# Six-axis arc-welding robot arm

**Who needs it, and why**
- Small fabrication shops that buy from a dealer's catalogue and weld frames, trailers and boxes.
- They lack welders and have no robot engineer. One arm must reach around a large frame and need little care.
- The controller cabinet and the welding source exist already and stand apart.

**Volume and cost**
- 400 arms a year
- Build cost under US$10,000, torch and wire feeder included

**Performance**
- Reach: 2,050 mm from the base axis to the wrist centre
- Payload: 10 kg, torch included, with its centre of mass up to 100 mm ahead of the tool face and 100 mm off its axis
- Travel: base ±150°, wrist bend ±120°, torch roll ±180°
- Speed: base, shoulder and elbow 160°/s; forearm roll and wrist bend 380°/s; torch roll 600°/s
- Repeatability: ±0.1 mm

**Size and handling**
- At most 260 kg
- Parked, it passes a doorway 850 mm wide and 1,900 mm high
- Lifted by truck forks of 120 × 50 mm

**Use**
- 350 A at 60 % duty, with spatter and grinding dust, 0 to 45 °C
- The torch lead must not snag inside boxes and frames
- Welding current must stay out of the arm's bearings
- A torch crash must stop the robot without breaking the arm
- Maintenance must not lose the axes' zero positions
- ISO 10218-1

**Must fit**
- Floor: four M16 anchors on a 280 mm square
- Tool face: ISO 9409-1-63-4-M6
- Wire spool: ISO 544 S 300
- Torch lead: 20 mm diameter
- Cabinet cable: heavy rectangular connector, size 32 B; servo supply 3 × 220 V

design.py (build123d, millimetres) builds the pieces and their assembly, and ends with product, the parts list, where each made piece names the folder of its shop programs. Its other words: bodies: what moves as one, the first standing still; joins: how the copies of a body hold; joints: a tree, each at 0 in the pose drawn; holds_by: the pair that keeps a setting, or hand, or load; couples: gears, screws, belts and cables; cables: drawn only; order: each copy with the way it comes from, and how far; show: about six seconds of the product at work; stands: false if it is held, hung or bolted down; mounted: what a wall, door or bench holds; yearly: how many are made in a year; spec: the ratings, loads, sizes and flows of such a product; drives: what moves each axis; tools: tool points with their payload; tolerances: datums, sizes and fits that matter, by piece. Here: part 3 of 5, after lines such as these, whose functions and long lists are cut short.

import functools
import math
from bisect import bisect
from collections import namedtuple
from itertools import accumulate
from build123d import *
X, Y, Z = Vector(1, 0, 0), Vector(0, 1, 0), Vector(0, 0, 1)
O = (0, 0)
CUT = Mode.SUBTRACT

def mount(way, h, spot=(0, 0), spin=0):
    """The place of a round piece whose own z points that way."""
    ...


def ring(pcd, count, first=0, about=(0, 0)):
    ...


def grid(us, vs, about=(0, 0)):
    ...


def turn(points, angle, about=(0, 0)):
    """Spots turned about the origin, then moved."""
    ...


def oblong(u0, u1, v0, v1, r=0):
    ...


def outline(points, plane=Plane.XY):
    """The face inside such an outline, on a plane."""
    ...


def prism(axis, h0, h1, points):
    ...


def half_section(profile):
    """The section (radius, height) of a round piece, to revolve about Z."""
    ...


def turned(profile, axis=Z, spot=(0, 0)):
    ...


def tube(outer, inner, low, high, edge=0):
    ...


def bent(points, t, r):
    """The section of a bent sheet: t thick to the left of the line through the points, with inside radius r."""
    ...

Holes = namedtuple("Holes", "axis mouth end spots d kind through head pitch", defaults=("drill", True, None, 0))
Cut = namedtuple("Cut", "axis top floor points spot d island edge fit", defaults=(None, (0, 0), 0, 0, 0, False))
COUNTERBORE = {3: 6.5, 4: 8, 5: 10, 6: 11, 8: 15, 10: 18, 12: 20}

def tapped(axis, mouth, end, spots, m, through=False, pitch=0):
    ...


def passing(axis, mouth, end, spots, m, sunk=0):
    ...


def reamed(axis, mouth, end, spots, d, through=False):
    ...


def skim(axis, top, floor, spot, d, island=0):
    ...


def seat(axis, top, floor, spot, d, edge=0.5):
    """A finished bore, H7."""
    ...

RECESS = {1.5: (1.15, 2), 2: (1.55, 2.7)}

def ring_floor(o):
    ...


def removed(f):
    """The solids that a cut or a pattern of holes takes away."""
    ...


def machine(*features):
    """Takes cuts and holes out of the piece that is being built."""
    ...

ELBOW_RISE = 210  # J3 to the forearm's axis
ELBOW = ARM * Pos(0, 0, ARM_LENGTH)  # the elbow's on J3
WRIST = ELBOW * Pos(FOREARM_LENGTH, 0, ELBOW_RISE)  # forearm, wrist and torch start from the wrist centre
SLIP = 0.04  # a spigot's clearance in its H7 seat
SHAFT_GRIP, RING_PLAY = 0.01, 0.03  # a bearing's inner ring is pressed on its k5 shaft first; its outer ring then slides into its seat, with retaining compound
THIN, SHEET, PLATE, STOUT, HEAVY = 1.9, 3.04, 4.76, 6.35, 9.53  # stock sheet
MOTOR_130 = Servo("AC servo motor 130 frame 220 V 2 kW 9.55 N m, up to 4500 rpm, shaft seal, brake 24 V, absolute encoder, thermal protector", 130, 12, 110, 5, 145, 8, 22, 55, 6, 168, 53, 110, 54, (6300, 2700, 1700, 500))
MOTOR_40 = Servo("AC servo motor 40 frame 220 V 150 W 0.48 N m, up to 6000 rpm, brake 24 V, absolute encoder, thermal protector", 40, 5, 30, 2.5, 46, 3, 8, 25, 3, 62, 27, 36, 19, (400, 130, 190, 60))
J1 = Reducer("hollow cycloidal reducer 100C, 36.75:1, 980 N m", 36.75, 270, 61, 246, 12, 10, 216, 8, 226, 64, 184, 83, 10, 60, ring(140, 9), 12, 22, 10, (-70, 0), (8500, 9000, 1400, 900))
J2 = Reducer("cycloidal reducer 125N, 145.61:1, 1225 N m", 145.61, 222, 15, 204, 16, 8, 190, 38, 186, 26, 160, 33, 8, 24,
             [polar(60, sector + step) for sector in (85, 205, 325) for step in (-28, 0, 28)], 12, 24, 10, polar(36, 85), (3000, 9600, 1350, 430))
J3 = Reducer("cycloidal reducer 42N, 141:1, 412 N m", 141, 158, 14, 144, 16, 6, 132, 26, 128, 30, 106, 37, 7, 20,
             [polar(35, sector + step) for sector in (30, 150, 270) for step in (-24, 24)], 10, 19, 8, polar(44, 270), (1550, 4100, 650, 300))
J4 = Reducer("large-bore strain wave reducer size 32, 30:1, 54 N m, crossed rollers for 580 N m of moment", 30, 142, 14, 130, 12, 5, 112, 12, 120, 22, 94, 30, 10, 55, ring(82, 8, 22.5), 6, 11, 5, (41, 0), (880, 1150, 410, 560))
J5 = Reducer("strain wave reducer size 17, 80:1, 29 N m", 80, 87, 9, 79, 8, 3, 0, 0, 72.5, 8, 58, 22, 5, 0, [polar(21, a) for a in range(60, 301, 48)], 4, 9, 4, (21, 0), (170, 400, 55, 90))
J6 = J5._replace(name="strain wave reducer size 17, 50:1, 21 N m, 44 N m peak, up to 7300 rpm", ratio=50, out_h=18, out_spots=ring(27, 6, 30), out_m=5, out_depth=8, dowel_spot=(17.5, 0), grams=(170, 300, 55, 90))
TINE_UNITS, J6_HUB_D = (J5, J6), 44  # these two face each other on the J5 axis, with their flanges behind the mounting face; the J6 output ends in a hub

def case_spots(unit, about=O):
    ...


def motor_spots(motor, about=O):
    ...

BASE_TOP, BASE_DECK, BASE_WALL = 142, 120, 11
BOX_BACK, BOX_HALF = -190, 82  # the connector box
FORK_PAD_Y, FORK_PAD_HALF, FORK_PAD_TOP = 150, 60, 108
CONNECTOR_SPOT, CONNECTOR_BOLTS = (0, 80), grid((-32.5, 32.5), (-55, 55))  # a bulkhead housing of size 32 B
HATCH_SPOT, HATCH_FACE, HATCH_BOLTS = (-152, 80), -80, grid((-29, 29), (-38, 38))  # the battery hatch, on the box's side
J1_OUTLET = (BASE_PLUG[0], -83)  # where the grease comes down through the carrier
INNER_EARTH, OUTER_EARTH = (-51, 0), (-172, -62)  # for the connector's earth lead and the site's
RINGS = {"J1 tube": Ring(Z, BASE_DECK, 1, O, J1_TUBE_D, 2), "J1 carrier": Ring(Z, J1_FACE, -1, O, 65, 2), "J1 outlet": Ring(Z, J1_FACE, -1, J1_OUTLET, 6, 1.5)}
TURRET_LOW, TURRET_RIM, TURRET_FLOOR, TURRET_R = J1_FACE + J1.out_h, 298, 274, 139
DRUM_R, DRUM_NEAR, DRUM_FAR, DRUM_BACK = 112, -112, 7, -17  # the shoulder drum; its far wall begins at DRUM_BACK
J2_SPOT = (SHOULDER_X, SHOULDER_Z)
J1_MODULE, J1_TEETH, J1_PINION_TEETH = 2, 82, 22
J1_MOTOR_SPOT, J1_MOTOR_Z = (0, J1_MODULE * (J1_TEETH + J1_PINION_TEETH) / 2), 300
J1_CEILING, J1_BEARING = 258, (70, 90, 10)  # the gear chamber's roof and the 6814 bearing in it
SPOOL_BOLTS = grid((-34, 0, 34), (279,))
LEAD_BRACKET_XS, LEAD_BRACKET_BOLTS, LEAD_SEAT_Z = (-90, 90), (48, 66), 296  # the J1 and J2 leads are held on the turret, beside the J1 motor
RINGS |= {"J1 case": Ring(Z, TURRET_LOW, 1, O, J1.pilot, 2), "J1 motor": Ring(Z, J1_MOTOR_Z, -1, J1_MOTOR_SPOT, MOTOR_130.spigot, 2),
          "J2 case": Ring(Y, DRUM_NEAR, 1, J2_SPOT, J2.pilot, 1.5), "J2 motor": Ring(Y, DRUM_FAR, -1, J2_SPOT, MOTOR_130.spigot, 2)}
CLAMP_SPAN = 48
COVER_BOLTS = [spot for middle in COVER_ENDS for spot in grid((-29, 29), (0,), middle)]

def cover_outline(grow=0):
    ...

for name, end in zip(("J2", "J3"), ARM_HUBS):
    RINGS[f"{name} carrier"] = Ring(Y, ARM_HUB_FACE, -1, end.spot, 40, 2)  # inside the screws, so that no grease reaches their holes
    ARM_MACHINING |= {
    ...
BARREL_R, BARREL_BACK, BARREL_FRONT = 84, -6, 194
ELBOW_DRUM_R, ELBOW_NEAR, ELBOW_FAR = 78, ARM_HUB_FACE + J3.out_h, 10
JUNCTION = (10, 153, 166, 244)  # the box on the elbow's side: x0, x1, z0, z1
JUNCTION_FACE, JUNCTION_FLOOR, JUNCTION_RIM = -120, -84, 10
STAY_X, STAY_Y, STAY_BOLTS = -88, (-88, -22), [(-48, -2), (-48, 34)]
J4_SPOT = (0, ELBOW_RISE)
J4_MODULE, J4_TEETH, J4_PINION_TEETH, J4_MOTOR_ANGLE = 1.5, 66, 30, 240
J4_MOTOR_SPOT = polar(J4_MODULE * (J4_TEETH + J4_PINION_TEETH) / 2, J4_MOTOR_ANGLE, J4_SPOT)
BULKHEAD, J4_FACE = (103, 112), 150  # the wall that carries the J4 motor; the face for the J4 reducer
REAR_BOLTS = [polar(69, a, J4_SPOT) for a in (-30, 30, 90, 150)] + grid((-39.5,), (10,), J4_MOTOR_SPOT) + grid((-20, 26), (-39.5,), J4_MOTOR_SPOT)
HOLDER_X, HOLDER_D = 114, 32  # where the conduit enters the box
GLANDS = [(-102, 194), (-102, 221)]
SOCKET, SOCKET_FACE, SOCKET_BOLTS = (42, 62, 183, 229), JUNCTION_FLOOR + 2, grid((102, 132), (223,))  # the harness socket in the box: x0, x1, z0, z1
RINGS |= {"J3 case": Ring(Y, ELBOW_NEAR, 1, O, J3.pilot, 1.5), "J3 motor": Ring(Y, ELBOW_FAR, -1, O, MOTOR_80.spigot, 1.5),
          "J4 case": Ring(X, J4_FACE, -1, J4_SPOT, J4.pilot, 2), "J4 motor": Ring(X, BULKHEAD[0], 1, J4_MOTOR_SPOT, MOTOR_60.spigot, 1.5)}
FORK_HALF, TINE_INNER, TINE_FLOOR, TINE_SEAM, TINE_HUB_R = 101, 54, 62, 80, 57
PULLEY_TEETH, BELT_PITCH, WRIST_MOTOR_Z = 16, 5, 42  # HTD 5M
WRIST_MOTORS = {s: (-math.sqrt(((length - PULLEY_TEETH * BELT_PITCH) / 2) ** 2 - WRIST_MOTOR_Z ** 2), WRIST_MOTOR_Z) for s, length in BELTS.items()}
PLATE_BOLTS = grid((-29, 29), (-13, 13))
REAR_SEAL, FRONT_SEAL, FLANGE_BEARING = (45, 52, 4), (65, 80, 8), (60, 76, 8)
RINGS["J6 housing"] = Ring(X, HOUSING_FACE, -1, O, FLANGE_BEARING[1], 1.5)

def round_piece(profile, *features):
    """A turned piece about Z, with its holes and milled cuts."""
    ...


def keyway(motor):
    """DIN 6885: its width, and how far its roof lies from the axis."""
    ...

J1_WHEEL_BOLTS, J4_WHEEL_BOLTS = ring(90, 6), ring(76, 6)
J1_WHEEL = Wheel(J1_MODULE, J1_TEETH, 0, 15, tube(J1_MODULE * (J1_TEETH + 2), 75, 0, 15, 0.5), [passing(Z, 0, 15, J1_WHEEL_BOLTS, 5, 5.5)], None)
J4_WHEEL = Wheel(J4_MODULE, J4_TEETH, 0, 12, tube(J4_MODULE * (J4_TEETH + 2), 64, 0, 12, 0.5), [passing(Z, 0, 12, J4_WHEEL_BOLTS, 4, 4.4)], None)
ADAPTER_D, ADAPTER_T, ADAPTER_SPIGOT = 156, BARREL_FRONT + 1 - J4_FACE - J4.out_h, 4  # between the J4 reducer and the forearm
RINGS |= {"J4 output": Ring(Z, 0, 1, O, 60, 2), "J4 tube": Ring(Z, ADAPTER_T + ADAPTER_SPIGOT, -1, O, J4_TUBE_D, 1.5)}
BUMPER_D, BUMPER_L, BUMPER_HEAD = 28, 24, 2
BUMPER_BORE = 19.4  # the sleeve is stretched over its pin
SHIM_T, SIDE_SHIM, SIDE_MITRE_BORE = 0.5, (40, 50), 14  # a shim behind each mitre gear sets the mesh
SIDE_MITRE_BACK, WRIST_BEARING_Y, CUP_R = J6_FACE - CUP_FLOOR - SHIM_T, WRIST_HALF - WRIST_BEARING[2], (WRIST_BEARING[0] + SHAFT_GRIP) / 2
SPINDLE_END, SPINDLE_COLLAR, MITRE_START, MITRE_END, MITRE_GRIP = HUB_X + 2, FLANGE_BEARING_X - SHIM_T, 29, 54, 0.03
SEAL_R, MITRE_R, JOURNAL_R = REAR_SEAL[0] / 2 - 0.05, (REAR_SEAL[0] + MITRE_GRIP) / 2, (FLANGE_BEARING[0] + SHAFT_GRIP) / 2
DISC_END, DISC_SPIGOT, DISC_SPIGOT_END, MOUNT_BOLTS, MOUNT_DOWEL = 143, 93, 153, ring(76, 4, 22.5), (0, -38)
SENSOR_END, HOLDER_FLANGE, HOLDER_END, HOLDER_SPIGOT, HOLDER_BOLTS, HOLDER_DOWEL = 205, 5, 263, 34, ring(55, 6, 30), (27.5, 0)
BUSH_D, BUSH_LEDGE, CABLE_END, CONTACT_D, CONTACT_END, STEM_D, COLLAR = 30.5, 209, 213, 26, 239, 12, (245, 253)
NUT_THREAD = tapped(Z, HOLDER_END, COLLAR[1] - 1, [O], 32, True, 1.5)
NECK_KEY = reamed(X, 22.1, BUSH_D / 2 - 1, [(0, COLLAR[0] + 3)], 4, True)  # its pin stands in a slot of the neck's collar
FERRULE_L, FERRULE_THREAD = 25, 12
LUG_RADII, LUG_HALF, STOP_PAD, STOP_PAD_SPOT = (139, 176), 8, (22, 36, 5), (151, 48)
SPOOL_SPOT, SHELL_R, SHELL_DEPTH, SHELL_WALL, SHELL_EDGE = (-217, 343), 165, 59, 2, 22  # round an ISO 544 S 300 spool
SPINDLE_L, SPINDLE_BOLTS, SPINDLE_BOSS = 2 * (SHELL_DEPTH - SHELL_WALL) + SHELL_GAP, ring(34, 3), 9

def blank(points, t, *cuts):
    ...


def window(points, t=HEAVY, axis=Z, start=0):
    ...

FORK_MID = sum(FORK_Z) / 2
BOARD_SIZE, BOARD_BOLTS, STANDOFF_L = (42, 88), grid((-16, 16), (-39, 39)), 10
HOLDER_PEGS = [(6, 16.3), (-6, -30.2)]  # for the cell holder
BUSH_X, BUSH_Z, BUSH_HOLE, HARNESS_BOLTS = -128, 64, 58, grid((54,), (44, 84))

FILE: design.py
HATCH_HOLES = [passing(Z, 0, THIN, HATCH_BOLTS, 4), reamed(Z, 0, THIN, BOARD_BOLTS, 4.2, True)]


def make_battery_hatch():
    """Carries the battery board, so that the cell is changed with the connector panel shut. z = 0 is its outer face."""
    return blank(oblong(-35, 35, -53, 53, 9), THIN, *HATCH_HOLES)


def make_battery_board():
    return blank(oblong(-BOARD_SIZE[0] / 2, BOARD_SIZE[0] / 2, -BOARD_SIZE[1] / 2, BOARD_SIZE[1] / 2), 1.6, Holes(Z, 1.6, 0, BOARD_BOLTS, 3.2), Holes(Z, 1.6, 0, HOLDER_PEGS, 2.6))


ARM_COVER_HOLES = passing(Z, THIN, 0, COVER_BOLTS, 4)


def make_arm_cover():
    return blank(cover_outline(), THIN, ARM_COVER_HOLES)


CONDUIT_D, CONDUIT_GRIP = 28, 0.6  # what the rubber round it is undersize
CLAMP_W, CLAMP_T, LINER_D, LINER_SQUEEZE = 38, 1.52, 32, 0.5
CLAMP_AXIS = LINER_D / 2 - LINER_SQUEEZE - 0.5  # the rib under the liner lies 0.5 below the clamp's feet
CLAMP_HOLES = passing(Z, CLAMP_T, 0, [(-CLAMP_SPAN / 2, 0), (CLAMP_SPAN / 2, 0)], 5)


def make_conduit_clamp():
    r, foot = LINER_D / 2 - LINER_SQUEEZE, CLAMP_SPAN / 2 + 6
    crown = CLAMP_AXIS + r
    section = bent([(-foot, 0), (-r, 0), (-r, crown), (r, crown), (r, 0), (foot, 0)], CLAMP_T, CLAMP_T)
    section = [(u, v, 2 - r - CLAMP_T * (v > crown)) if v >= crown else (u, v, c) for u, v, c in section]
    with BuildPart() as clamp:
        add(prism(Y, -CLAMP_W / 2, CLAMP_W / 2, section))
        add(prism(Z, 0, 2 * CONDUIT_D, oblong(-foot, foot, -CLAMP_W / 2, CLAMP_W / 2, 8)), mode=Mode.INTERSECT)
        machine(CLAMP_HOLES)
    return clamp.part


REAR_HOLES = passing(Z, 0, SHEET, REAR_BOLTS, 4)
GROMMET_D = 44


def make_rear_cover():
    """z = 0 is its outer face."""
    y, z = J4_MOTOR_SPOT
    with BuildPart() as cover:
        with BuildSketch():
            with Locations(J4_SPOT):
                Circle(BARREL_R - 9)
            add(outline(oblong(y - 44.5, y + 44.5, z - 44.5, z + 44.5, 13)))
        extrude(amount=SHEET)
        machine(REAR_HOLES, Holes(Z, 0, SHEET, [J4_SPOT], GROMMET_D))
    return cover.part


MOTOR_PLATE_SEAT, MOTOR_PLATE_HOLES = seat(Z, 0, PLATE + 0.5, O, MOTOR_40.spigot, 0.3), tapped(Z, 0, PLATE, motor_spots(MOTOR_40), 3, True)


def make_motor_plate():
    """Slides on its slots to tension the belt."""
    slots = [window(turn(oblong(-3.75, 3.75, -2.4, 2.4, 2.39), 0, spot)) for spot in PLATE_BOLTS]
    return blank(oblong(-37, 37, -22, 22, 6), PLATE, *slots, MOTOR_PLATE_SEAT, MOTOR_PLATE_HOLES)


STOUT_BEND = 9
SPOOL_TOP, SPOOL_LIP, SPOOL_MAST = 534, 97, (-377, -277)
SPOOL_BRACKET_HOLES = [passing(Y, STOUT, 0, SPOOL_BOLTS, 8), passing(Y, 0, STOUT, turn(SPINDLE_BOLTS, 0, SPOOL_SPOT), 6), Holes(Z, SPOOL_TOP, SPOOL_TOP - STOUT, [(sum(SPOOL_MAST) / 2, 58)], 16)]


def make_spool_bracket():
    """y = 0 lies on the turret's pad."""
    x0, x1 = SPOOL_MAST
    with BuildPart() as bracket:
        add(prism(Y, 0, STOUT, [(x0, 500), (x0, 425, -8), (-235, 285, -30), (-90, 234, -30), (52, 234, -12), (52, 324, -12), (-90, 324, -30), (-204, 389), (x1, 468, -8), (x1, 500)]))
        add(prism(X, x0, x1, bent([(SPOOL_LIP, SPOOL_TOP), (0, SPOOL_TOP), (0, 500)], STOUT, STOUT_BEND)))
        machine(*SPOOL_BRACKET_HOLES)
    return bracket.part


# The feeder bracket, in the elbow's coordinates
TRAY_X, TRAY_HALF, TRAY_Z, TRAY_LIP, TRAY_BOLT_Z = (-330, -100), 97, 128, 27, 147
GUARD_BACK, GUARD_Z = -295, (137, 352)
SIDE_BOLTS, FRONT_BOLTS = grid((-275, -200, -125), (TRAY_BOLT_Z,)), grid((-65, 0, 65), (TRAY_BOLT_Z,))
STAY_TOP_BOLTS, FEEDER_BOLTS = grid((-150, -122), (-52,)), grid((-166, -122), (-12, 26))
TRAY_HOLES = [passing(Z, TRAY_Z + SHEET, TRAY_Z, STAY_TOP_BOLTS, 6), passing(Z, TRAY_Z, TRAY_Z + SHEET, FEEDER_BOLTS, 6), passing(X, TRAY_X[1], TRAY_X[1] - SHEET, FRONT_BOLTS, 5),
              *[passing(Y, s * TRAY_HALF, s * (TRAY_HALF - SHEET), SIDE_BOLTS + grid((-320, -302), (TRAY_BOLT_Z,)), 5) for s in (-1, 1)]]


def make_feeder_tray():
    top, corner = TRAY_Z + TRAY_LIP, 10
    with BuildPart() as tray:
        add(prism(X, TRAY_X[0], TRAY_X[1] - corner, bent([(-TRAY_HALF, top), (-TRAY_HALF, TRAY_Z), (TRAY_HALF, TRAY_Z), (TRAY_HALF, top)], SHEET, SHEET)))
        add(prism(Y, corner - TRAY_HALF, TRAY_HALF - corner, bent([(TRAY_X[1] - 2 * corner, TRAY_Z), (TRAY_X[1], TRAY_Z), (TRAY_X[1], top)], SHEET, SHEET)))
        machine(*TRAY_HOLES)
    return tray.part


CLINCH_SPOTS, CLINCH_HOLE = grid((-226, -138), (224, 244, 264, 284)), 8.7  # M6 nuts for the user's fittings
SIDE_PLATE_HOLES = [passing(Z, SHEET, 0, SIDE_BOLTS, 5), Holes(Z, SHEET, 0, CLINCH_SPOTS, CLINCH_HOLE)]
LEAD_SPOTS, LEAD_HOLE = [(-66, z) for _, z in GLANDS], 18  # for the feeder's cable and gas hose
FRONT_PLATE_HOLES = [passing(Z, SHEET, 0, FRONT_BOLTS, 5), Holes(Z, SHEET, 0, grid((-66, -5), (314,)) + [(-5, 253), (30, 256)], 11), Holes(Z, SHEET, 0, [J4_SPOT], 48), Holes(Z, SHEET, 0, LEAD_SPOTS, LEAD_HOLE)]


def make_feeder_side_plate():
    return blank([(GUARD_BACK, GUARD_Z[0], -3), (TRAY_X[1], GUARD_Z[0]), (TRAY_X[1], GUARD_Z[1]), (GUARD_BACK, GUARD_Z[1], -15)], SHEET, *SIDE_PLATE_HOLES)


def make_feeder_front_plate():
    half = TRAY_HALF + 5
    return blank([(-half, GUARD_Z[0], -3), (half, GUARD_Z[0], -3), (half, GUARD_Z[1], -20), (-half, GUARD_Z[1], -20)], SHEET, *FRONT_PLATE_HOLES)


STAY_LOW, STAY_BACK, STAY_CORNER = -18, -167, 18
STAY_HOLES = [passing(X, STAY_X - STOUT, STAY_X, STAY_BOLTS, 8), passing(Z, TRAY_Z, TRAY_Z - STOUT, STAY_TOP_BOLTS, 6)]


def make_feeder_stay():
    (near, far), front, top = STAY_Y, STAY_X - STAY_CORNER, TRAY_Z - STAY_CORNER
    with BuildPart() as stay:
        add(prism(Y, near, near + STOUT, [(front, STAY_LOW), (front, top), (STAY_BACK, top), (front - 8, STAY_LOW, -4)]))
        add(prism(Z, STAY_LOW, top, bent([(front, near), (STAY_X, near), (STAY_X, far)], STOUT, STOUT_BEND)))
        add(prism(X, STAY_BACK, front, bent([(-34, TRAY_Z), (near, TRAY_Z), (near, top)], STOUT, STOUT_BEND)))
        machine(*STAY_HOLES)
    return stay.part


# ---------------------------------------------------------------- bought units

def motor_frame(motor):
    """A square whose corners leave room for the flange screws and their driver: fluted on the large motor, bevelled on the others."""
    half, flat = motor.frame / 2, 40
    corner = ([(half, flat, 2), (flat, flat, -14), (flat, half, 2)] if motor is MOTOR_130 else
              [(half, half, math.sqrt(2) * (motor.frame / math.sqrt(2) - motor.pcd / 2 + COUNTERBORE[motor.m] / 2))])
    return [spot for angle in range(0, 360, 90) for spot in turn(corner, angle)]


def motor_holes(motor):
    return passing(Z, -motor.flange_t, 0, motor_spots(motor), motor.m)


def servo_stator(motor):
    back = -motor.stator_l
    with BuildPart() as stator:
        add(prism(Z, -motor.flange_t, 0, oblong(*(-motor.frame / 2, motor.frame / 2) * 2, motor.frame / 10)))
        add(prism(Z, back, 0, motor_frame(motor)))
        add(turned(tube(motor.spigot - SLIP, 0, 0, motor.spigot_h, 0.5)))
        add(turned([(0, back), (motor.shaft / 2 + 0.05, back), (motor.shaft / 2 + 0.05, back + 8), (motor.frame * 0.26, back + 8), (motor.frame * 0.26, -14), (motor.shaft / 2 + 0.05, -14),
                    (motor.shaft / 2 + 0.05, motor.spigot_h), (0, motor.spigot_h)]), mode=CUT)
        if motor is MOTOR_130:
            with BuildPart(mode=CUT):  # the round stator shows between the tie bars
                add([prism(X, s * 50, s * 66, oblong(-25, 25, back + 2, -30, 2)) for s in (-1, 1)])
                add(turned(tube(116, 0, back, 0)), mode=CUT)
        machine(motor_holes(motor))
    return stator.part


def shaft_key(motor, start, end):
    return prism(X, 0, keyway(motor)[1] - 0.3, oblong(-motor.key / 2, motor.key / 2, start, end, motor.key / 2 - 0.1))


def servo_rotor(motor):
    back, r = -motor.stator_l, motor.shaft / 2
    with BuildPart() as rotor:
        revolve(half_section([(0, back - motor.brake_l - 6), (r, back - motor.brake_l - 6), (r, back + 8.1), (motor.frame * 0.25, back + 8.1), (motor.frame * 0.25, -14.1), (r, -14.1), (r, motor.shaft_l, 0.5), (0, motor.shaft_l)]), Axis.Z)
        add(shaft_key(motor, motor.spigot_h + 2, motor.shaft_l - 2))
    return rotor.part


def servo_brake(motor):
    top, low = -motor.stator_l, -motor.stator_l - motor.brake_l
    with BuildPart() as brake:
        add(prism(Z, top - 13 if motor is MOTOR_130 else low, top, motor_frame(motor)))
        if motor is MOTOR_130:  # an end plate, a round can, and the power and brake socket
            add(turned([(0, low), (motor.encoder_d / 2 + 1, low), (motor.encoder_d / 2 + 6, top - 12), (0, top - 12)]))
            add(prism(Y, -50, -70, oblong(-19, 19, POWER_PLUG - 19, POWER_PLUG + 19, 3)))
            add(turned(tube(24, 0, -82, -60), Y, (0, POWER_PLUG)))
        elif motor is MOTOR_40:  # its one socket is sunk, so that it passes the tine's window
            add(wrist_plug_body(-motor.frame / 2), mode=CUT)
        else:  # a keyed flat plug
            add(prism(Y, motor.frame / 2 - 1, motor.frame / 2 + 10, oblong(-9, 9, low + 4, top - 4, 2)))
        add(turned(tube(motor.shaft + 0.1, 0, low, top)), mode=CUT)
    return brake.part


def servo_encoder(motor):
    top = -motor.stator_l - motor.brake_l
    low, r = top - motor.encoder_l, motor.encoder_d / 2
    with BuildPart() as encoder:
        revolve(half_section([(0, low), (r, low, -motor.encoder_l / 6), (r + 1, top), (motor.shaft / 2 + 0.05, top), (motor.shaft / 2 + 0.05, top - 7), (0, top - 7)]), Axis.Z)
        if motor is MOTOR_130:
            add(prism(Y, -40, -62, oblong(-22, 22, SIGNAL_PLUG - 16, SIGNAL_PLUG + 16, 3)))
            add(turned(tube(18, 0, -70, -40), Y, (0, SIGNAL_PLUG)))
            with PolarLocations(0, 9, -40, 90):
                add(prism(Z, low + 10, low + 42, oblong(r - 1, r + 3, -1.5, 1.5)), mode=CUT)  # cooling grooves
        elif motor is not MOTOR_40:  # a keyed flat plug
            add(prism(Y, r * 0.7, motor.frame / 2 + 7, oblong(7, 19, low + 6, top - 4, 2)))
    return encoder.part


POWER_PLUG, SIGNAL_PLUG = -194, -252  # along the 130 frame motor
WRIST_PLUG, WRIST_PLUG_OUT = -75.5, 10  # along the 40 frame motor, and how far it stands out


def wrist_plug_body(end):
    """From the floor of its socket, under the motor."""
    return prism(Y, 6 - MOTOR_40.frame / 2, end, oblong(-8, 8, WRIST_PLUG - 9, WRIST_PLUG + 9, 2))


def round_plug(d, socket, length):
    """A keyed angle plug, from its socket's face at z = 0."""
    with BuildPart() as plug:
        revolve(half_section([(0, 0), (socket / 2, 0), (socket / 2, -7), (d / 2, -7, 1), (d / 2, 4, 1), (d / 2 - 2, 4), (d / 2 - 2, length - 12), (d / 2 - 0.5, length - 12), (d / 2 - 0.5, length, 1), (0, length)]), Axis.Z)
        add(turned(tube(d * 0.55, 0, -d / 2 - 8, 0, 1), X, (0, length - d * 0.3)))
    return plug.part


def case_holes(unit):
    return passing(Z, -unit.flange_t if unit in TINE_UNITS else unit.flange_t, 0, case_spots(unit), unit.m)


def output_threads(unit):
    return tapped(Z, unit.out_h, unit.out_h - unit.out_depth, unit.out_spots, unit.out_m)


def innards(unit):
    """The heights of a reducer's back and of its seal, and the radii of its output and its bearing's seat."""
    return -max(unit.pilot_h, unit.flange_t * (unit in TINE_UNITS)), unit.nose_h - min(unit.race, 7), unit.out / 2 - SLIP / 2, unit.out / 2 + unit.race


def race_span(unit):
    back, seal, _, _ = innards(unit)
    return (back + 14 if unit in (J1, J4) else back + 3), seal - 0.5


def reducer_case(unit):
    back, seal, out, race = innards(unit)
    low, high = race_span(unit)
    nose = unit.nose / 2 - SLIP / 2 * (unit in TINE_UNITS)
    outside = ([(unit.flange / 2, back, 0.3), (unit.flange / 2, 0), (nose, 0)] if unit in TINE_UNITS else
               [(unit.pilot / 2 - SLIP / 2, back, 0.5), (unit.pilot / 2 - SLIP / 2, 0), (unit.flange / 2, 0, 0.5), (unit.flange / 2, unit.flange_t, 3 if unit is J1 else 0.5), (nose, unit.flange_t)])
    shoulder = race - (5 if unit is J4 else 1.5)
    return round_piece(outside + [(nose, unit.nose_h, 0.5), (race, unit.nose_h), (race, low), (shoulder, low), (shoulder, back)], case_holes(unit))


def reducer_bearing(unit):
    """The main bearing: an angular-contact pair in the cycloidal units, crossed rollers in the others."""
    _, _, out, race = innards(unit)
    low, high = race_span(unit)
    waist = [(race, low + 12), (race - 3, low + 12), (race - 3, high - 12), (race, high - 12)] if high - low > 35 else []
    return round_piece([(out + 0.04, low), (race, low), *waist, (race, high), (out + 0.04, high)])


def lip_seal(inner, outer, width):
    """Its open side, at z = 0, faces the grease."""
    a, b = inner / 2, outer / 2
    return round_piece([(b, 0), (b, width, 0.3), (a + 0.8, width), (a, width * 0.4), (a + 0.8, width * 0.15), (a + (b - a) * 0.4, width * 0.7), (b - (b - a) * 0.3, width * 0.7), (b - (b - a) * 0.3, 0)])


def reducer_seal(unit):
    _, seal, out, race = innards(unit)
    return Pos(0, 0, seal) * lip_seal(2 * out - 0.4, 2 * race, unit.nose_h - seal)


INPUT_D = {J1.name: 70, J2.name: 18, J3.name: 14, J4.name: 64, J5.name: 12, J6.name: 12}  # where each input runs in its reducer
CAMS = {J4.name: (80, -8, 4), J5.name: (42, -6, 2), J6.name: (42, -6, 2)}  # the wave generators' bearings: diameter and heights


def cam(unit):
    (d, low, high), r = CAMS[unit.name], INPUT_D[unit.name] / 2
    return [(r, low), (d / 2, low), (d / 2, high), (r, high)]


def reducer_output(unit):
    back, _, out, _ = innards(unit)
    back, inner = 3 if unit is J1 else back, INPUT_D[unit.name] / 2 + (0.5 if unit in (J2, J3) else 0.05)
    step = {J1.name: 26, J4.name: 16, J5.name: 8, J6.name: 8}.get(unit.name, 0)
    hub = J6_HUB_D / 2 - SLIP / 2
    end = [(out, unit.nose_h + 1), (hub, unit.nose_h + 1), (hub, unit.out_h, 0.5)] if unit is J6 else [(out, unit.out_h, 0.5)]
    with BuildPart() as output:
        revolve(half_section([(inner, back), (out, back), *end, (unit.bore / 2, unit.out_h), (unit.bore / 2, step), (inner, step)]), Axis.Z)
        if unit.name in CAMS:
            d, low, high = CAMS[unit.name]
            add(turned(tube(d + 0.1, 0, low - 0.1, high + 0.1)), mode=CUT)
        if unit in (J1, J2, J3):  # the three spur gears on their crankshafts
            sun = 48 if unit is J1 else INPUT_D[unit.name] / 2
            planet = 26 if unit is J1 else out * 0.42
            add([turned([(0, back - 11), (planet / 3, back - 11), (planet / 3, back - 10), (planet, back - 10), (planet, back - 2), (planet / 3, back - 2), (planet / 3, back), (0, back)], Z, spot)
                 for spot in ring(2 * (sun + planet + 0.3), 3)])
        if unit is J1:  # the grease leaves through the carrier
            machine(Holes(Z, unit.out_h, back, [(J1_OUTLET[0], -J1_OUTLET[1])], 5))
        machine(output_threads(unit), reamed(Z, unit.out_h, unit.out_h - unit.dowel - 1, [unit.dowel_spot], unit.dowel))
    return output.part


J1_WHEEL_THREADS, J4_WHEEL_THREADS = tapped(Z, -17, -10, J1_WHEEL_BOLTS, 5, True), tapped(Z, -21, -14, J4_WHEEL_BOLTS, 4, True)


def centre_gear():
    top, journal = TURRET_LOW - J1_CEILING, (J1_BEARING[0] + SHAFT_GRIP) / 2
    return round_piece([(30, 25.9), (30, top - 10), (journal, top - 10, 0.5), (journal, top), (37.48, top, 0.5), (37.48, -17), (51, -17), (51, -10), (37.5, -10), (37.5, -7), (48, -7), (48, 1), (35, 1), (35, 25.9)], J1_WHEEL_THREADS)


def input_pinion(unit, motor, span):
    """The reducer's input gear, bored for the motor; z = 0 is the motor's flange, and the reducer's mounting face lies at span."""
    end, (width, roof), r = span - unit.pilot_h, keyway(motor), motor.shaft / 2
    with BuildPart() as gear:
        revolve(half_section([(r, motor.spigot_h + 1), (r + 9, motor.spigot_h + 1, 1), (r + 9, motor.shaft_l + 6, 2), (INPUT_D[unit.name] / 2, motor.shaft_l + 6), (INPUT_D[unit.name] / 2, end + 4, 1), (0, end + 4),
                              (0, motor.shaft_l), (r, motor.shaft_l)]), Axis.Z)
        add(prism(Z, 0, motor.shaft_l, oblong(0, roof, -width / 2, width / 2)), mode=CUT)
        machine(input_thread(motor))
    return gear.part


def input_thread(motor):
    return tapped(X, motor.shaft / 2 + 9, keyway(motor)[1], [(0, motor.spigot_h + 14)], 5, True)


def j4_wave_generator():
    return round_piece([(27.5, 15.9), (27.5, -31), (31.98, -31, 0.5), (31.98, -21), (42, -21), (42, -14), (32, -14), *cam(J4), (32, 15.9)], J4_WHEEL_THREADS)


def tine_wave_generator(unit):
    """Its keyed shaft is that of the motor."""
    r, end = MOTOR_40.shaft / 2, -MOTOR_40.shaft_l
    with BuildPart() as generator:
        revolve(half_section([(0, 7.9), (0, end), (r, end, 0.5), (r, -unit.flange_t), (6, -unit.flange_t), *cam(unit), (6, 7.9)]), Axis.Z)
        add(shaft_key(MOTOR_40, end + 2, -unit.flange_t - 1))
    return generator.part


PULLEY_Y = TINE_FLOOR + J5.flange_t  # where all four pulleys start, from the middle of the fork
PULLEY_R, PULLEY_RIM, PULLEY_FACE, GROOVE_D, GROOVE_DEPTH = 12.16, 14.5, (9.2, 19.2), 3.3, 2.1  # HTD 5M for a 9 mm belt
PULLEY_THREAD = tapped(X, 9, keyway(MOTOR_40)[1], [(0, 4.5)], 3, True)


def toothed_pulley(flanged):
    """Only the motor's has flanges, so that the belt slides on to the other."""
    (low, high), (width, roof), bore = PULLEY_FACE, keyway(MOTOR_40), MOTOR_40.shaft / 2 + 0.01
    rim, end = (PULLEY_RIM, high + 1.2) if flanged else (PULLEY_R, high)
    with BuildPart() as pulley:
        revolve(half_section([(bore, 0, 0.3), (6.5, 0), (6.5, 1), (9, 1), (9, low - 1.2 * flanged), (rim, low - 1.2 * flanged), (rim, end), (bore, end, 0.3)]), Axis.Z)
        add(turned(tube(2 * PULLEY_RIM + 2, 2 * PULLEY_R, low, high)), mode=CUT)
        with PolarLocations(0, PULLEY_TEETH):
            add(prism(Z, low, high, oblong(PULLEY_R - GROOVE_DEPTH, PULLEY_RIM, -GROOVE_D / 2, GROOVE_D / 2, GROOVE_D / 2 - 0.01)), mode=CUT)
        add(prism(Z, 0, end, oblong(0, roof, -width / 2, width / 2)), mode=CUT)
        machine(PULLEY_THREAD)
    return pulley.part


MITRE_MODULE, MITRE_TEETH, MITRE_FACE = 1.5, 44, 8


def mitre_gear(hub, first_gap, *holes):
    """Teeth toward the apex at the origin. hub: its section behind them; first_gap: in teeth from +X."""
    pitch = MITRE_MODULE * MITRE_TEETH / 2
    cone, k = pitch * math.sqrt(2), math.sqrt(0.5)
    inner, on = 1 - MITRE_FACE / cone, lambda h, f: ((pitch + h * k) * f, (pitch - h * k) * f)
    wide = lambda h: math.pi * MITRE_MODULE / 4 + 0.07 + h * math.tan(math.radians(20)) + h * h / cone / 1.5 + h * 0.025
    flank = [(h, wide(h)) for h in (-1.25 * MITRE_MODULE, 0, MITRE_MODULE + 0.1)]
    gap = Solid.make_loft([Wire.make_polygon([Vector(on(h, f)[0], s * w * f, on(h, f)[1]) for s in (1, -1) for h, w in flank[::s]]) for f in (inner - 0.05, 1.05)], ruled=True)
    with BuildPart() as gear:
        revolve(half_section([on(-3.5, inner), on(MITRE_MODULE, inner), on(MITRE_MODULE, 1), on(-4.2, 1), *hub, (hub[-1][0], on(-3.5, inner)[1])]), Axis.Z)
        with PolarLocations(0, MITRE_TEETH, first_gap * 360 / MITRE_TEETH):
            add(gap, mode=CUT)
        machine(*holes)
    return gear.part


SIDE_MITRE_HOLES = [passing(Z, MITRE_START, SIDE_MITRE_BACK, J6.out_spots, J6.out_m, 6), reamed(Z, SIDE_MITRE_BACK, SIDE_MITRE_BACK - 7, [J6.dowel_spot], J6.dowel)]
HOLLOW_MITRE_THREAD = tapped(X, 30, MITRE_R - 1, [(0, MITRE_END - 5.5)], 4, True)


def side_mitre_gear():
    return mitre_gear([(28, SIDE_MITRE_BACK), (SIDE_MITRE_BORE / 2, SIDE_MITRE_BACK, 0.5)], 0, *SIDE_MITRE_HOLES)


def hollow_mitre_gear():
    return mitre_gear([(30, MITRE_END), (REAR_SEAL[0] / 2, MITRE_END, 0.5)], 0.5, HOLLOW_MITRE_THREAD)


def shim(inner, outer):
    return round_piece(tube(outer, inner + 0.1, 0, SHIM_T))


def belt(length):
    """HTD 5M, 9 wide, from a pulley at the origin to one on +X."""
    span = (length - PULLEY_TEETH * BELT_PITCH) / 2
    with BuildPart() as loop:
        with BuildSketch():
            with Locations((span / 2, 0)):
                SlotCenterToCenter(span, 2 * PULLEY_R + 3.4)
                SlotCenterToCenter(span, 2 * PULLEY_R, mode=CUT)
        extrude(amount=9)
    return loop.part


def ball_bearing(size, part):
    inner, outer, width = size
    split = inner + (outer - inner) * 0.316
    return round_piece(tube(split, inner, 0, width) if part == "inner" else tube(outer, split + 0.1, 0, width, 0.3))


CONNECTOR_FLANGE_HOLES = passing(Z, -5.5, 0, CONNECTOR_BOLTS, 5)


def connector_housing():
    """Size 32 B, with two frames of size 16 B. z = 0 lies on the panel, and it stands out toward -Z."""
    with BuildPart() as housing:
        add(prism(Z, CONNECTOR_FLANGE_HOLES.mouth, 0, oblong(-45, 45, -62, 62, 5)))
        add(prism(Z, -28, 0, oblong(-40, 40, -46, 46, 6)))
        add(prism(Z, 0, 4, oblong(-35, 35, -42, 42, 3)))
        add(prism(Z, 4, 14, oblong(-34, 34, -35, 35, 3)))
        add([prism(X, -24, 24, [(s * 44, -10), (s * 60, -12), (s * 68, -24), (s * 68, -27), (s * 44, -27)]) for s in (-1, 1)])  # the locking levers
        machine(CONNECTOR_FLANGE_HOLES)
    return housing.part


def connector_hood():
    with BuildPart() as hood:
        add(Solid.make_loft([outline(oblong(-41, 41, -v, v, 8), Plane.XY.offset(z)).outer_wire() for z, v in ((-28, 47), (-108, 36))], ruled=True))
        add([turned(tube(9, 0, s * 40, s * 45), X, (v, -48)) for s in (-1, 1) for v in (-18, 18)])
    return hood.part


SOCKET_HOLES, SOCKET_TOP, PLUG_BACK = passing(Y, SOCKET_FACE - 4, SOCKET_FACE, SOCKET_BOLTS, 3), SOCKET_FACE - 35, SOCKET[1] + 26


def plug_nose():
    return prism(X, SOCKET[1] - 8, SOCKET[1], oblong(SOCKET_TOP + 3, SOCKET_FACE - 7, SOCKET[2] + 3, SOCKET[3] - 3, 2))

def harness_socket():
    """The harness plugs in from the front."""
    with BuildPart() as socket:
        add(prism(Y, SOCKET_TOP, SOCKET_FACE, oblong(*SOCKET, 2)))
        add(prism(Y, SOCKET_FACE - 4, SOCKET_FACE, oblong(SOCKET[1] - 4, 137, 196, 228, 3)))
        add(plug_nose(), mode=CUT)
        machine(SOCKET_HOLES)
    return socket.part


def harness_plug():
    with BuildPart() as plug:
        add(prism(X, SOCKET[1], PLUG_BACK, oblong(SOCKET_TOP, SOCKET_FACE - 4.5, SOCKET[2], SOCKET[3], 3)))
        add(plug_nose())
    return plug.part


HOLDER_SPOT = (HOLDER_X, JUNCTION_FACE + HOLDER_D / 2)


def conduit_holder():
    """A split rubber entry that fills the box's notch; the lid squeezes it round the conduit."""
    low, high, half = JUNCTION[2] - 1, JUNCTION[2] + JUNCTION_RIM + 1.2, HOLDER_D / 2
    across_notch = lambda wide: oblong(HOLDER_X - wide, HOLDER_X + wide, JUNCTION_FACE - 0.3, JUNCTION_FACE + HOLDER_D + 0.2)
    with BuildPart() as holder:
        add(prism(Z, low, high, across_notch(half + 0.3)))
        add([prism(Z, z, z + 3, across_notch(half + 3)) for z in (low - 3, high)])
        add(turned(tube(HOLDER_D, 0, low - 14, low, 1), Z, HOLDER_SPOT))
        machine(Holes(Z, low - 14, high + 3, [HOLDER_SPOT], CONDUIT_D - CONDUIT_GRIP))
    return holder.part


SPINDLE_THREADS = [tapped(Z, -SHELL_WALL, 14, SPINDLE_BOLTS, 6), tapped(Z, SPINDLE_L, SPINDLE_L - 20, [O], 10)]


def spool_spindle():
    """Three bosses pass through each shell, so that no screw bears on the plastic."""
    with BuildPart() as spindle:
        revolve(half_section([(0, 0), (30, 0, 0.5), (30, 3), (22, 3), (22, SPINDLE_L - 5), (24, SPINDLE_L - 5), (24, SPINDLE_L, 0.5), (0, SPINDLE_L)]), Axis.Z)
        add([turned(tube(SPINDLE_BOSS - 0.2, 0, z, z + SHELL_WALL), Z, spot) for z in (-SHELL_WALL, SPINDLE_L) for spot in SPINDLE_BOLTS])
        machine(*SPINDLE_THREADS)
    return spindle.part


def spool_hub():
    """For the 52 mm bore and the drive pin's hole of a D300 wire spool, 103 wide."""
    collar = SPINDLE_L - 6.5
    with BuildPart() as hub:
        revolve(half_section([(22.1, 3.1), (55, 3.1, 0.5), (55, 7), (25.7, 7), (25.7, collar), (33, collar, 0.5), (33, SPINDLE_L - 1.5, 1),
                              (24.1, SPINDLE_L - 1.5), (24.1, SPINDLE_L - 5.1), (22.1, SPINDLE_L - 5.1)]), Axis.Z)
        add(turned(tube(9.5, 0, 6, 22, 1), Z, (44.5, 0)))
    return hub.part


KNOB_THREAD = 18


def star_knob():
    with BuildPart() as knob:
        revolve(half_section([(0, -KNOB_THREAD), (5, -KNOB_THREAD, 1), (5, 0), (24, 0), (24, 3, 1), (9, 3), (9, 14), (25, 16, -2), (25, 28, -4), (0, 28)]), Axis.Z)
        machine(Holes(Z, 28, 12, ring(60, 6), 18))
    return knob.part


# The torch is bought: collision sensor, neck and wearing parts. z runs along J6, from the wrist centre
SENSOR_PIVOT, SENSOR_BALL, SENSOR_CASE_END, SENSOR_TILT = 181, 27, 195, 7
MOUNT_HOLES, HOLDER_THREADS = passing(Z, SENSOR_CASE_END, DISC_SPIGOT_END, MOUNT_BOLTS, 5, SENSOR_CASE_END - DISC_SPIGOT_END - 19), tapped(Z, SENSOR_END, SENSOR_END - 6, HOLDER_BOLTS, 3, True)


def torch_mount():
    """The sensor's case."""
    with BuildPart() as mount_case:
        revolve(half_section([(DISC_SPIGOT / 2, DISC_END, 0.4), (49, DISC_END), (49, 176, -6), (44, 188), (37, 188), (35, SENSOR_CASE_END), (20, SENSOR_CASE_END), (20, DISC_SPIGOT_END), (DISC_SPIGOT / 2, DISC_SPIGOT_END)]), Axis.Z)
        add([turned(tube(100, 96.4, z, z + 1.2)) for z in (148, 164)], mode=CUT)  # the seams of its rings
        with Locations((0, 0, SENSOR_PIVOT)):
            Sphere(SENSOR_BALL + 0.05, mode=CUT)
        machine(MOUNT_HOLES, reamed(Z, DISC_SPIGOT_END, DISC_SPIGOT_END + 6, [MOUNT_DOWEL], 5))
    return mount_case.part


def sensor_flange():
    with BuildPart() as flange:
        with Locations((0, 0, SENSOR_PIVOT)):
            Sphere(SENSOR_BALL)
        add(turned(tube(80, 0, SENSOR_PIVOT - 14, SENSOR_END - 6)), mode=Mode.INTERSECT)
        revolve(half_section([(0, SENSOR_PIVOT), (20.5, SENSOR_PIVOT), (20.5, SENSOR_END - 6), (31, SENSOR_END - 6), (31, SENSOR_END, 0.3), (0, SENSOR_END)]), Axis.Z)
        machine(skim(Z, SENSOR_END, SENSOR_PIVOT - 15, O, CONTACT_D + 2), seat(Z, SENSOR_END, SENSOR_END - 5.5, O, HOLDER_SPIGOT), HOLDER_THREADS, reamed(Z, SENSOR_END, SENSOR_END - 6, [HOLDER_DOWEL], 3, True))
    return flange.part


NECK_DS, NECK_KNEE, NECK_ANGLE, NECK_R, NECK_REACH = (19, 16, 13.5, 6.5), 325, 32, 60, 124  # jacket, insulation, conductor and bore
NECK_LEG = NECK_R * math.tan(math.radians(NECK_ANGLE / 2))  # from the knee to each end of the bend
NECK_TIP = Pos(0, 0, NECK_KNEE) * Rot(NECK_ANGLE, 0, 0) * Pos(0, 0, NECK_REACH)
NECK_THREAD = tapped(Z, 0, -15, [O], 10, True, 1)  # M10 x 1, from the neck's end
HEAD_END, STEM_GROOVE = COLLAR[0] - 2, CONTACT_END - 6


def neck_layer(k, start, *rings):
    """One of the neck's three tubes, from start to the neck's end, with the turned rings on it."""
    with BuildPart() as layer:
        with BuildLine():
            FilletPolyline((0, 0, start), (0, 0, NECK_KNEE), NECK_TIP.position, radius=NECK_R)
        with BuildSketch(Plane.XY.offset(start)):
            Circle(NECK_DS[k] / 2)
            Circle(NECK_DS[k + 1] / 2, mode=CUT)
        sweep()
        add(rings)
    return layer.part


def torch_neck():
    with BuildPart() as jacket:
        add(neck_layer(0, COLLAR[1], turned(tube(BUSH_D - SLIP, NECK_DS[1], *COLLAR)), NECK_TIP * turned(tube(21, NECK_DS[0] - 1, -52, SEAT_START))))
        add(prism(X, CONTACT_D / 2, BUSH_D, oblong(-NECK_KEY.d / 2 - 0.01, NECK_KEY.d / 2 + 0.01, COLLAR[0], COLLAR[0] + 6)), mode=CUT)
    return jacket.part


def neck_insulation():
    return neck_layer(1, COLLAR[0], turned(tube(CONTACT_D, NECK_DS[2], HEAD_END, COLLAR[0])))


def neck_conductor():
    bore, stem = NECK_DS[3] / 2, STEM_D / 2 - SLIP / 2
    head = [(bore, CONTACT_END - 9), (stem, CONTACT_END - 9, 0.5), (stem, STEM_GROOVE), (stem - RECESS[1.5][0], STEM_GROOVE), (stem - RECESS[1.5][0], STEM_GROOVE + RECESS[1.5][1]), (stem, STEM_GROOVE + RECESS[1.5][1]),
            (stem, CONTACT_END), (CONTACT_D / 2, CONTACT_END, 0.3), (CONTACT_D / 2, HEAD_END), (bore, HEAD_END)]
    with BuildPart() as conductor:
        add(neck_layer(2, HEAD_END, turned(head)))
        add(NECK_TIP * removed(NECK_THREAD)[0], mode=CUT)
    return conductor.part


def neck_nut():
    bore = NECK_DS[0] / 2 + 0.2
    return round_piece([(bore, COLLAR[1]), (NUT_THREAD.d / 2, COLLAR[1], 1), (NUT_THREAD.d / 2, HOLDER_END + 0.5), (16.5, HOLDER_END + 0.5), (16.5, 274, 1.5), (bore, 274)],
                       *[Cut(X, s * 17, s * 15, oblong(-12, 12, HOLDER_END + 3, 275)) for s in (-1, 1)])


# z = 0 at the neck's end. The nozzle hangs on a brass thread, which the jacket cools; a ceramic sleeve parts it from the tip holder
SEAT_START, SEAT_SHOULDER, SEAT_END, NOZZLE_END, NOZZLE_BORE = -15, 7, 17, 59, 17
NOZZLE_THREAD = tapped(Z, SEAT_SHOULDER, SEAT_END + 1, [O], 18, True, 1)  # M18 x 1
TIP_R, TIP_COLLAR, TIP_SEAT, TIP_TAIL, CERAMIC_R = 6, 19, 32, 12, 7.2  # the tip holder seats on the conductor's end, metal to metal
TIP_THREAD = tapped(Z, TIP_SEAT, TIP_SEAT - 7, [O], 6, True)


def nozzle_seat():
    jacket, r = NECK_DS[0] / 2, NOZZLE_THREAD.d / 2
    return round_piece([(jacket, SEAT_START), (11.5, SEAT_START, 0.5), (11.5, SEAT_SHOULDER, 0.5), (r, SEAT_SHOULDER), (r, SEAT_END, 0.7), (CERAMIC_R + 0.05, SEAT_END), (CERAMIC_R + 0.05, 4), (8.2, 4), (8.2, 0), (jacket, 0)])


def nozzle():
    return round_piece([(NOZZLE_BORE / 2, SEAT_SHOULDER, 0.3), (10.5, SEAT_SHOULDER, 0.3), (10.5, 32), (7.5, NOZZLE_END), (6, NOZZLE_END), (NOZZLE_BORE / 2, 32)], NOZZLE_THREAD)


def tip_holder():
    r = NECK_THREAD.d / 2
    return round_piece([(2.5, -TIP_TAIL), (r, -TIP_TAIL, 0.7), (r, 0), (TIP_R, 0), (TIP_R, TIP_COLLAR), (TIP_R + 1, TIP_COLLAR), (TIP_R + 1, TIP_COLLAR + 2), (TIP_R, TIP_COLLAR + 2), (TIP_R, TIP_SEAT, 1), (2.5, TIP_SEAT)],
                       *[Cut(X, s * 7, s * 5, oblong(-12, 12, TIP_SEAT - 6, TIP_SEAT + 1)) for s in (-1, 1)], Holes(X, TIP_R, -TIP_R, [(0, TIP_COLLAR + 4)], 3), TIP_THREAD)


FEEDER_THREADS = tapped(Z, TRAY_Z + SHEET, TRAY_Z + SHEET + 11, FEEDER_BOLTS, 6)
FEEDER_OUTLET = -62


def wire_feeder():
    """Four-roll drive on an insulating foot, with motor and torch socket."""
    with BuildPart() as feeder:
        add(prism(Z, TRAY_Z + SHEET, 150, oblong(-176, -115, -22, 36, 4)))
        add(prism(Y, -26, 36, oblong(-178, -108, 150, 248, 6)))
        add(turned(tube(58, 0, 36, 90, 3), Y, (-143, 186)))
        add([turned(tube(28, 0, -36, -26, 1), Y, spot) for spot in grid((-161, -126), (ELBOW_RISE - 14.5, ELBOW_RISE + 14.5))])
        add(turned(tube(42, 0, -108, FEEDER_OUTLET, 3), X, J4_SPOT))
        add(turned(tube(14, 0, -196, -178, 2), X, J4_SPOT))  # the wire inlet
        add(turned(tube(10, 0, -198, -178, 1), X, (18, 168)))  # the M10 stud for the welding lead
        machine(FEEDER_THREADS)
    return feeder.part


def socket_head(profile, key, top, depth):
    with BuildPart() as screw:
        revolve(half_section(profile), Axis.Z)
        with BuildSketch(Plane.XY.offset(top)):
            RegularPolygon(key / 2, 6, major_radius=False)
        extrude(amount=-depth, mode=CUT)
    return screw.part


@functools.cache
def screw(standard, m, length):
    shank = [(0, -length), (m / 2, -length, m * 0.12), (m / 2, 0)]
    if standard == "ISO4762":
        head, key = {3: (5.5, 2.5), 4: (7, 3), 5: (8.5, 4), 6: (10, 5), 8: (13, 6), 10: (16, 8), 12: (18, 10)}[m]
        return socket_head(shank + [(head / 2, 0), (head / 2, m, m / 10), (0, m)], key, m, m * 0.55)
    if standard == "ISO7380":
        head, key = m * 1.9, {3: 2, 4: 2.5, 5: 3, 6: 4}[m]
        return socket_head(shank + [(head / 2, 0), (head / 2, m * 0.08), (head * 0.45, m * 0.22), (head * 0.22, m * 0.55), (0, m * 0.55)], key, m * 0.55, m * 0.33)
    if standard in ("ISO4026", "DIN906"):
        return socket_head(shank + [(0, 0)], m / 2, 0, min(m / 2, length / 2))
    return socket_head(shank + [(7.25, 0), (7.25, 3, 0.5), (0, 3)], 5, 3, 5)  # DIN 908 plug


def nut(m):
    """ISO 7040, with a nylon insert."""
    across_flats, height, collar = {5: (8, 4.7, 6.2), 6: (10, 5.2, 7)}[m]
    with BuildPart() as hexagon:
        with BuildSketch():
            RegularPolygon(across_flats / 2, 6, major_radius=False)
            Circle(m / 2, mode=CUT)
        extrude(amount=height)
        add(turned([(m / 2, height), (across_flats * 0.47, height), (across_flats * 0.4, collar), (m / 2, collar)]))
    return hexagon.part


def dowel(d, length):
    return round_piece(tube(d, 0, 0, length, d / 10))


PIN_PLAY, PIN_LAND, PIN_WAIST = 0.03, 0.2, 0.7  # a diamond pin's head: its play, and its lands and waist as parts of its diameter
PIN_SHANKS = {3: ("m6", 0.005), 5: ("p6", 0.02), 8: ("p6", 0.02), 10: ("p6", 0.02)}  # by diameter: its shank's ISO 286 fit and interference


def diamond_pin(d, length):
    """Its round shank is pressed in. The head, toward +Z, bears on two lands, and gives about 0.08 each way along X."""
    r, tight, land, waist, shank = d / 2, (d + PIN_SHANKS[d][1]) / 2, d * PIN_LAND / 2, d * PIN_WAIST / 2, length / 2
    with BuildPart() as pin:
        revolve(half_section([(0, 0), (tight, 0, d / 10), (tight, shank), (r - PIN_PLAY / 2, shank), (r - PIN_PLAY / 2, length, d / 10), (0, length)]), Axis.Z)
        with BuildSketch(Plane.XY.offset(shank)):
            Circle(d)
            add(outline([(waist, 0), (land, r), (-land, r), (-waist, 0), (-land, -r), (land, -r)]), mode=CUT)
        extrude(amount=length - shank, mode=CUT)
    return pin.part


def gland():
    with BuildPart() as fitting:
        revolve(half_section([(5, -8), (8, -8), (8, 0), (7.6, 0), (7.6, 5.5), (10.6, 5.5), (10.6, 20, -4), (7.6, 25), (5, 25)]), Axis.Z)
        with BuildSketch():
            RegularPolygon(9.5, 6, major_radius=False)
            Circle(5, mode=CUT)
        extrude(amount=3.5)
    return fitting.part


def grommet(hole, bore):
    r = hole / 2
    return round_piece([(bore / 2, -3, 1), (r + 3, -3, 1), (r + 3, 0), (r, 0), (r, SHEET), (r + 1.5, SHEET), (r, SHEET + 3), (bore / 2, SHEET + 3, 1)])


FACE_RINGS = ("J1 carrier", "J1 outlet", "J2 carrier", "J3 carrier", "J4 output")  # on no spigot: one size up, to lie against the recess's wall


def ring_bore(name):
    return RINGS[name].bore + (1 if name in FACE_RINGS else 0)


def o_ring(name):
    o = RINGS[name]
    return mount(o.axis, (o.face + ring_floor(o)) / 2, o.spot) * Torus((ring_bore(name) + o.cord) / 2, o.cord / 2)


RISERS, CONDUIT_SPOT = [(9, (-5, 19)), (6, (-15, 14)), (9, (6, 19)), (6, (15, 14))], (1, -3)  # the J1 and J2 leads and the conduit in the J1 tube
BUSH_LEADS = [(9, (21, 6)), (6, (16, 18)), (9, (21, -6)), (6, (16, -17))]  # where the same four lie in the harness bush
BUSH_CONDUIT, LEAD_BUSH_LEADS, BUSH_LIP = (-4, 0), [(9, (0, 4.5)), (6, (0, -6))], 6


def cable_bush(hole, leads):
    """A slit rubber insert, grooved for its bracket, that squeezes each cable."""
    r, end = hole / 2 + 0.2, SHEET + BUSH_LIP
    return round_piece([(0, -BUSH_LIP), (r + 2.5, -BUSH_LIP, 1), (r + 2.5, 0), (r, 0), (r, SHEET), (r + 1.5, SHEET), (r - 1, end), (0, end)], *[Holes(Z, end, -BUSH_LIP, [spot], d - d / CONDUIT_D * CONDUIT_GRIP) for d, spot in leads])


def clamp_liner():
    return mount(Y, 0, (0, CLAMP_AXIS)) * round_piece(tube(LINER_D, CONDUIT_D - CONDUIT_GRIP, -CLAMP_W / 2 - 1, CLAMP_W / 2 + 1, 0.5))


def clinch_nut():
    return round_piece([(3, -0.9), (CLINCH_HOLE / 2, -0.9), (CLINCH_HOLE / 2, 0), (5.5, 0), (5.5, 4), (3, 4)])


def cheek_plug():
    return round_piece([(0, -3.6), (COUNTERBORE[4] / 2 + 0.15, -3.6, 0.5), (COUNTERBORE[4] / 2 + 0.15, 0), (4.8, 0), (4.8, 0.7), (0, 0.7)])


LUG_T, LUG_L = 1, 20


def earth_lug():
    """A ring terminal with its barrel toward -X."""
    with BuildPart() as lug:
        revolve(half_section(tube(9.5, 5.3, 0, LUG_T)), Axis.Z)
        add(prism(Z, 0, LUG_T, oblong(-12, -3.5, -2.5, 2.5)))
        add(turned(tube(5.6, 0, -LUG_L, -10), X, (0, 2.9)))
    return lug.part


def cable_ferrule():
    """Crimped on the torch cable; the liner and the gas pass through it. z = 0 bears on the cable socket."""
    with BuildPart() as ferrule:
        revolve(half_section([(3.25, -FERRULE_L), (10.5, -FERRULE_L, 0.5), (10.5, -8), (6, -8), (6, FERRULE_THREAD, 1), (3.25, FERRULE_THREAD)]), Axis.Z)
        with BuildSketch():
            RegularPolygon(9.5, 6, major_radius=False)
            Circle(3.25, mode=CUT)
        extrude(amount=-8)
    return ferrule.part


def bumper():
    return round_piece(tube(BUMPER_D, BUMPER_BORE, 0, BUMPER_L - BUMPER_HEAD, 0.5))


def stop_pad():
    wide, high, thick = STOP_PAD
    return blank(oblong(-wide / 2, wide / 2, -high / 2, high / 2, 2), thick)


def contact_tip():
    return round_piece([(0.7, -6), (3, -6, 0.6), (3, 0), (4, 0), (4, 16), (2.5, 24), (0.7, 24)])


# ---------------------------------------------------------------- places

HOME = Location()
J1_AT, J2_AT, J3_AT = mount(-Z, TURRET_LOW), mount(-Y, DRUM_NEAR, J2_SPOT), ELBOW * mount(-Y, ELBOW_NEAR)
J4_AT, J5_AT, J6_AT = ELBOW * mount(X, J4_FACE, J4_SPOT), WRIST * mount(Y, -TINE_FLOOR), WRIST * mount(-Y, TINE_FLOOR)
M1_AT, M2_AT, M3_AT = mount(-Z, J1_MOTOR_Z, J1_MOTOR_SPOT), mount(-Y, DRUM_FAR, J2_SPOT), ELBOW * mount(-Y, ELBOW_FAR)
M4_AT = ELBOW * mount(X, BULKHEAD[0], J4_MOTOR_SPOT)
M5_AT, M6_AT = (WRIST * mount(Y * s, s * TINE_FLOOR, WRIST_MOTORS[s], 90 + 90 * s) for s in (-1, 1))  # both with the socket downward
J1_INPUT_AT, J1_ROTOR_AT = J1_AT * Rot(0, 0, -90), M1_AT * Rot(0, 0, 90 + 180 / J1_PINION_TEETH)  # a tooth of each wheel stands in a gap of its pinion
J4_INPUT_AT, J4_ROTOR_AT = J4_AT * Rot(0, 0, J4_MOTOR_ANGLE), M4_AT * Rot(0, 0, J4_MOTOR_ANGLE + 180 + 180 / J4_PINION_TEETH)
J1_WHEEL_AT, J1_PINION_AT = J1_INPUT_AT * Pos(0, 0, J1_WHEEL_THREADS.mouth - J1_WHEEL.high), J1_ROTOR_AT * Pos(0, 0, 21)
J4_WHEEL_AT, J4_PINION_AT = J4_INPUT_AT * Pos(0, 0, J4_WHEEL_THREADS.mouth - J4_WHEEL.high), J4_ROTOR_AT * Pos(0, 0, 4)
ADAPTER_AT = J4_AT * Pos(0, 0, J4.out_h)
J4_TUBE_AT = ADAPTER_AT * Pos(0, 0, ADAPTER_T + ADAPTER_SPIGOT)
TOOL = WRIST * mount(X, 0)
NOZZLE_AT = TOOL * NECK_TIP
BEVEL_AT = WRIST * mount(Y, 0)
PULLEYS_AT, DRIVEN_AT = [at * Pos(0, 0, J5.flange_t) for at in (M5_AT, M6_AT)], [WRIST * mount(Y * s, s * PULLEY_Y) for s in (-1, 1)]
BELTS_AT = {s: WRIST * mount(-Y, s * (PULLEY_Y + sum(PULLEY_FACE) / 2) + 4.5, O, math.degrees(math.atan2(*WRIST_MOTORS[s][::-1]))) for s in (-1, 1)}
FORKS_AT = [Pos(0, 0, FORK_MID) * Rot(a, 0, b) * Pos(0, FORK_PAD_Y, 0) for a, b in ((0, 0), (180, 0), (0, 180), (180, 180))]
PANEL_AT = mount(X, BOX_BACK - PLATE)
INNER_EARTH_AT, OUTER_EARTH_AT = mount(-Z, BASE_DECK, INNER_EARTH), mount(Z, BASE_TOP, OUTER_EARTH)
CONNECTOR_AT, HATCH_AT = PANEL_AT * Pos(*CONNECTOR_SPOT), mount(Y, HATCH_FACE - THIN, HATCH_SPOT, 180)
BOARD_AT, BUSH_AT = HATCH_AT * Pos(0, 0, STANDOFF_L), mount(X, BUSH_X, (0, BUSH_Z))
LEAD_BRACKETS_AT = [Pos(x, 0, LEAD_SEAT_Z) for x in LEAD_BRACKET_XS]
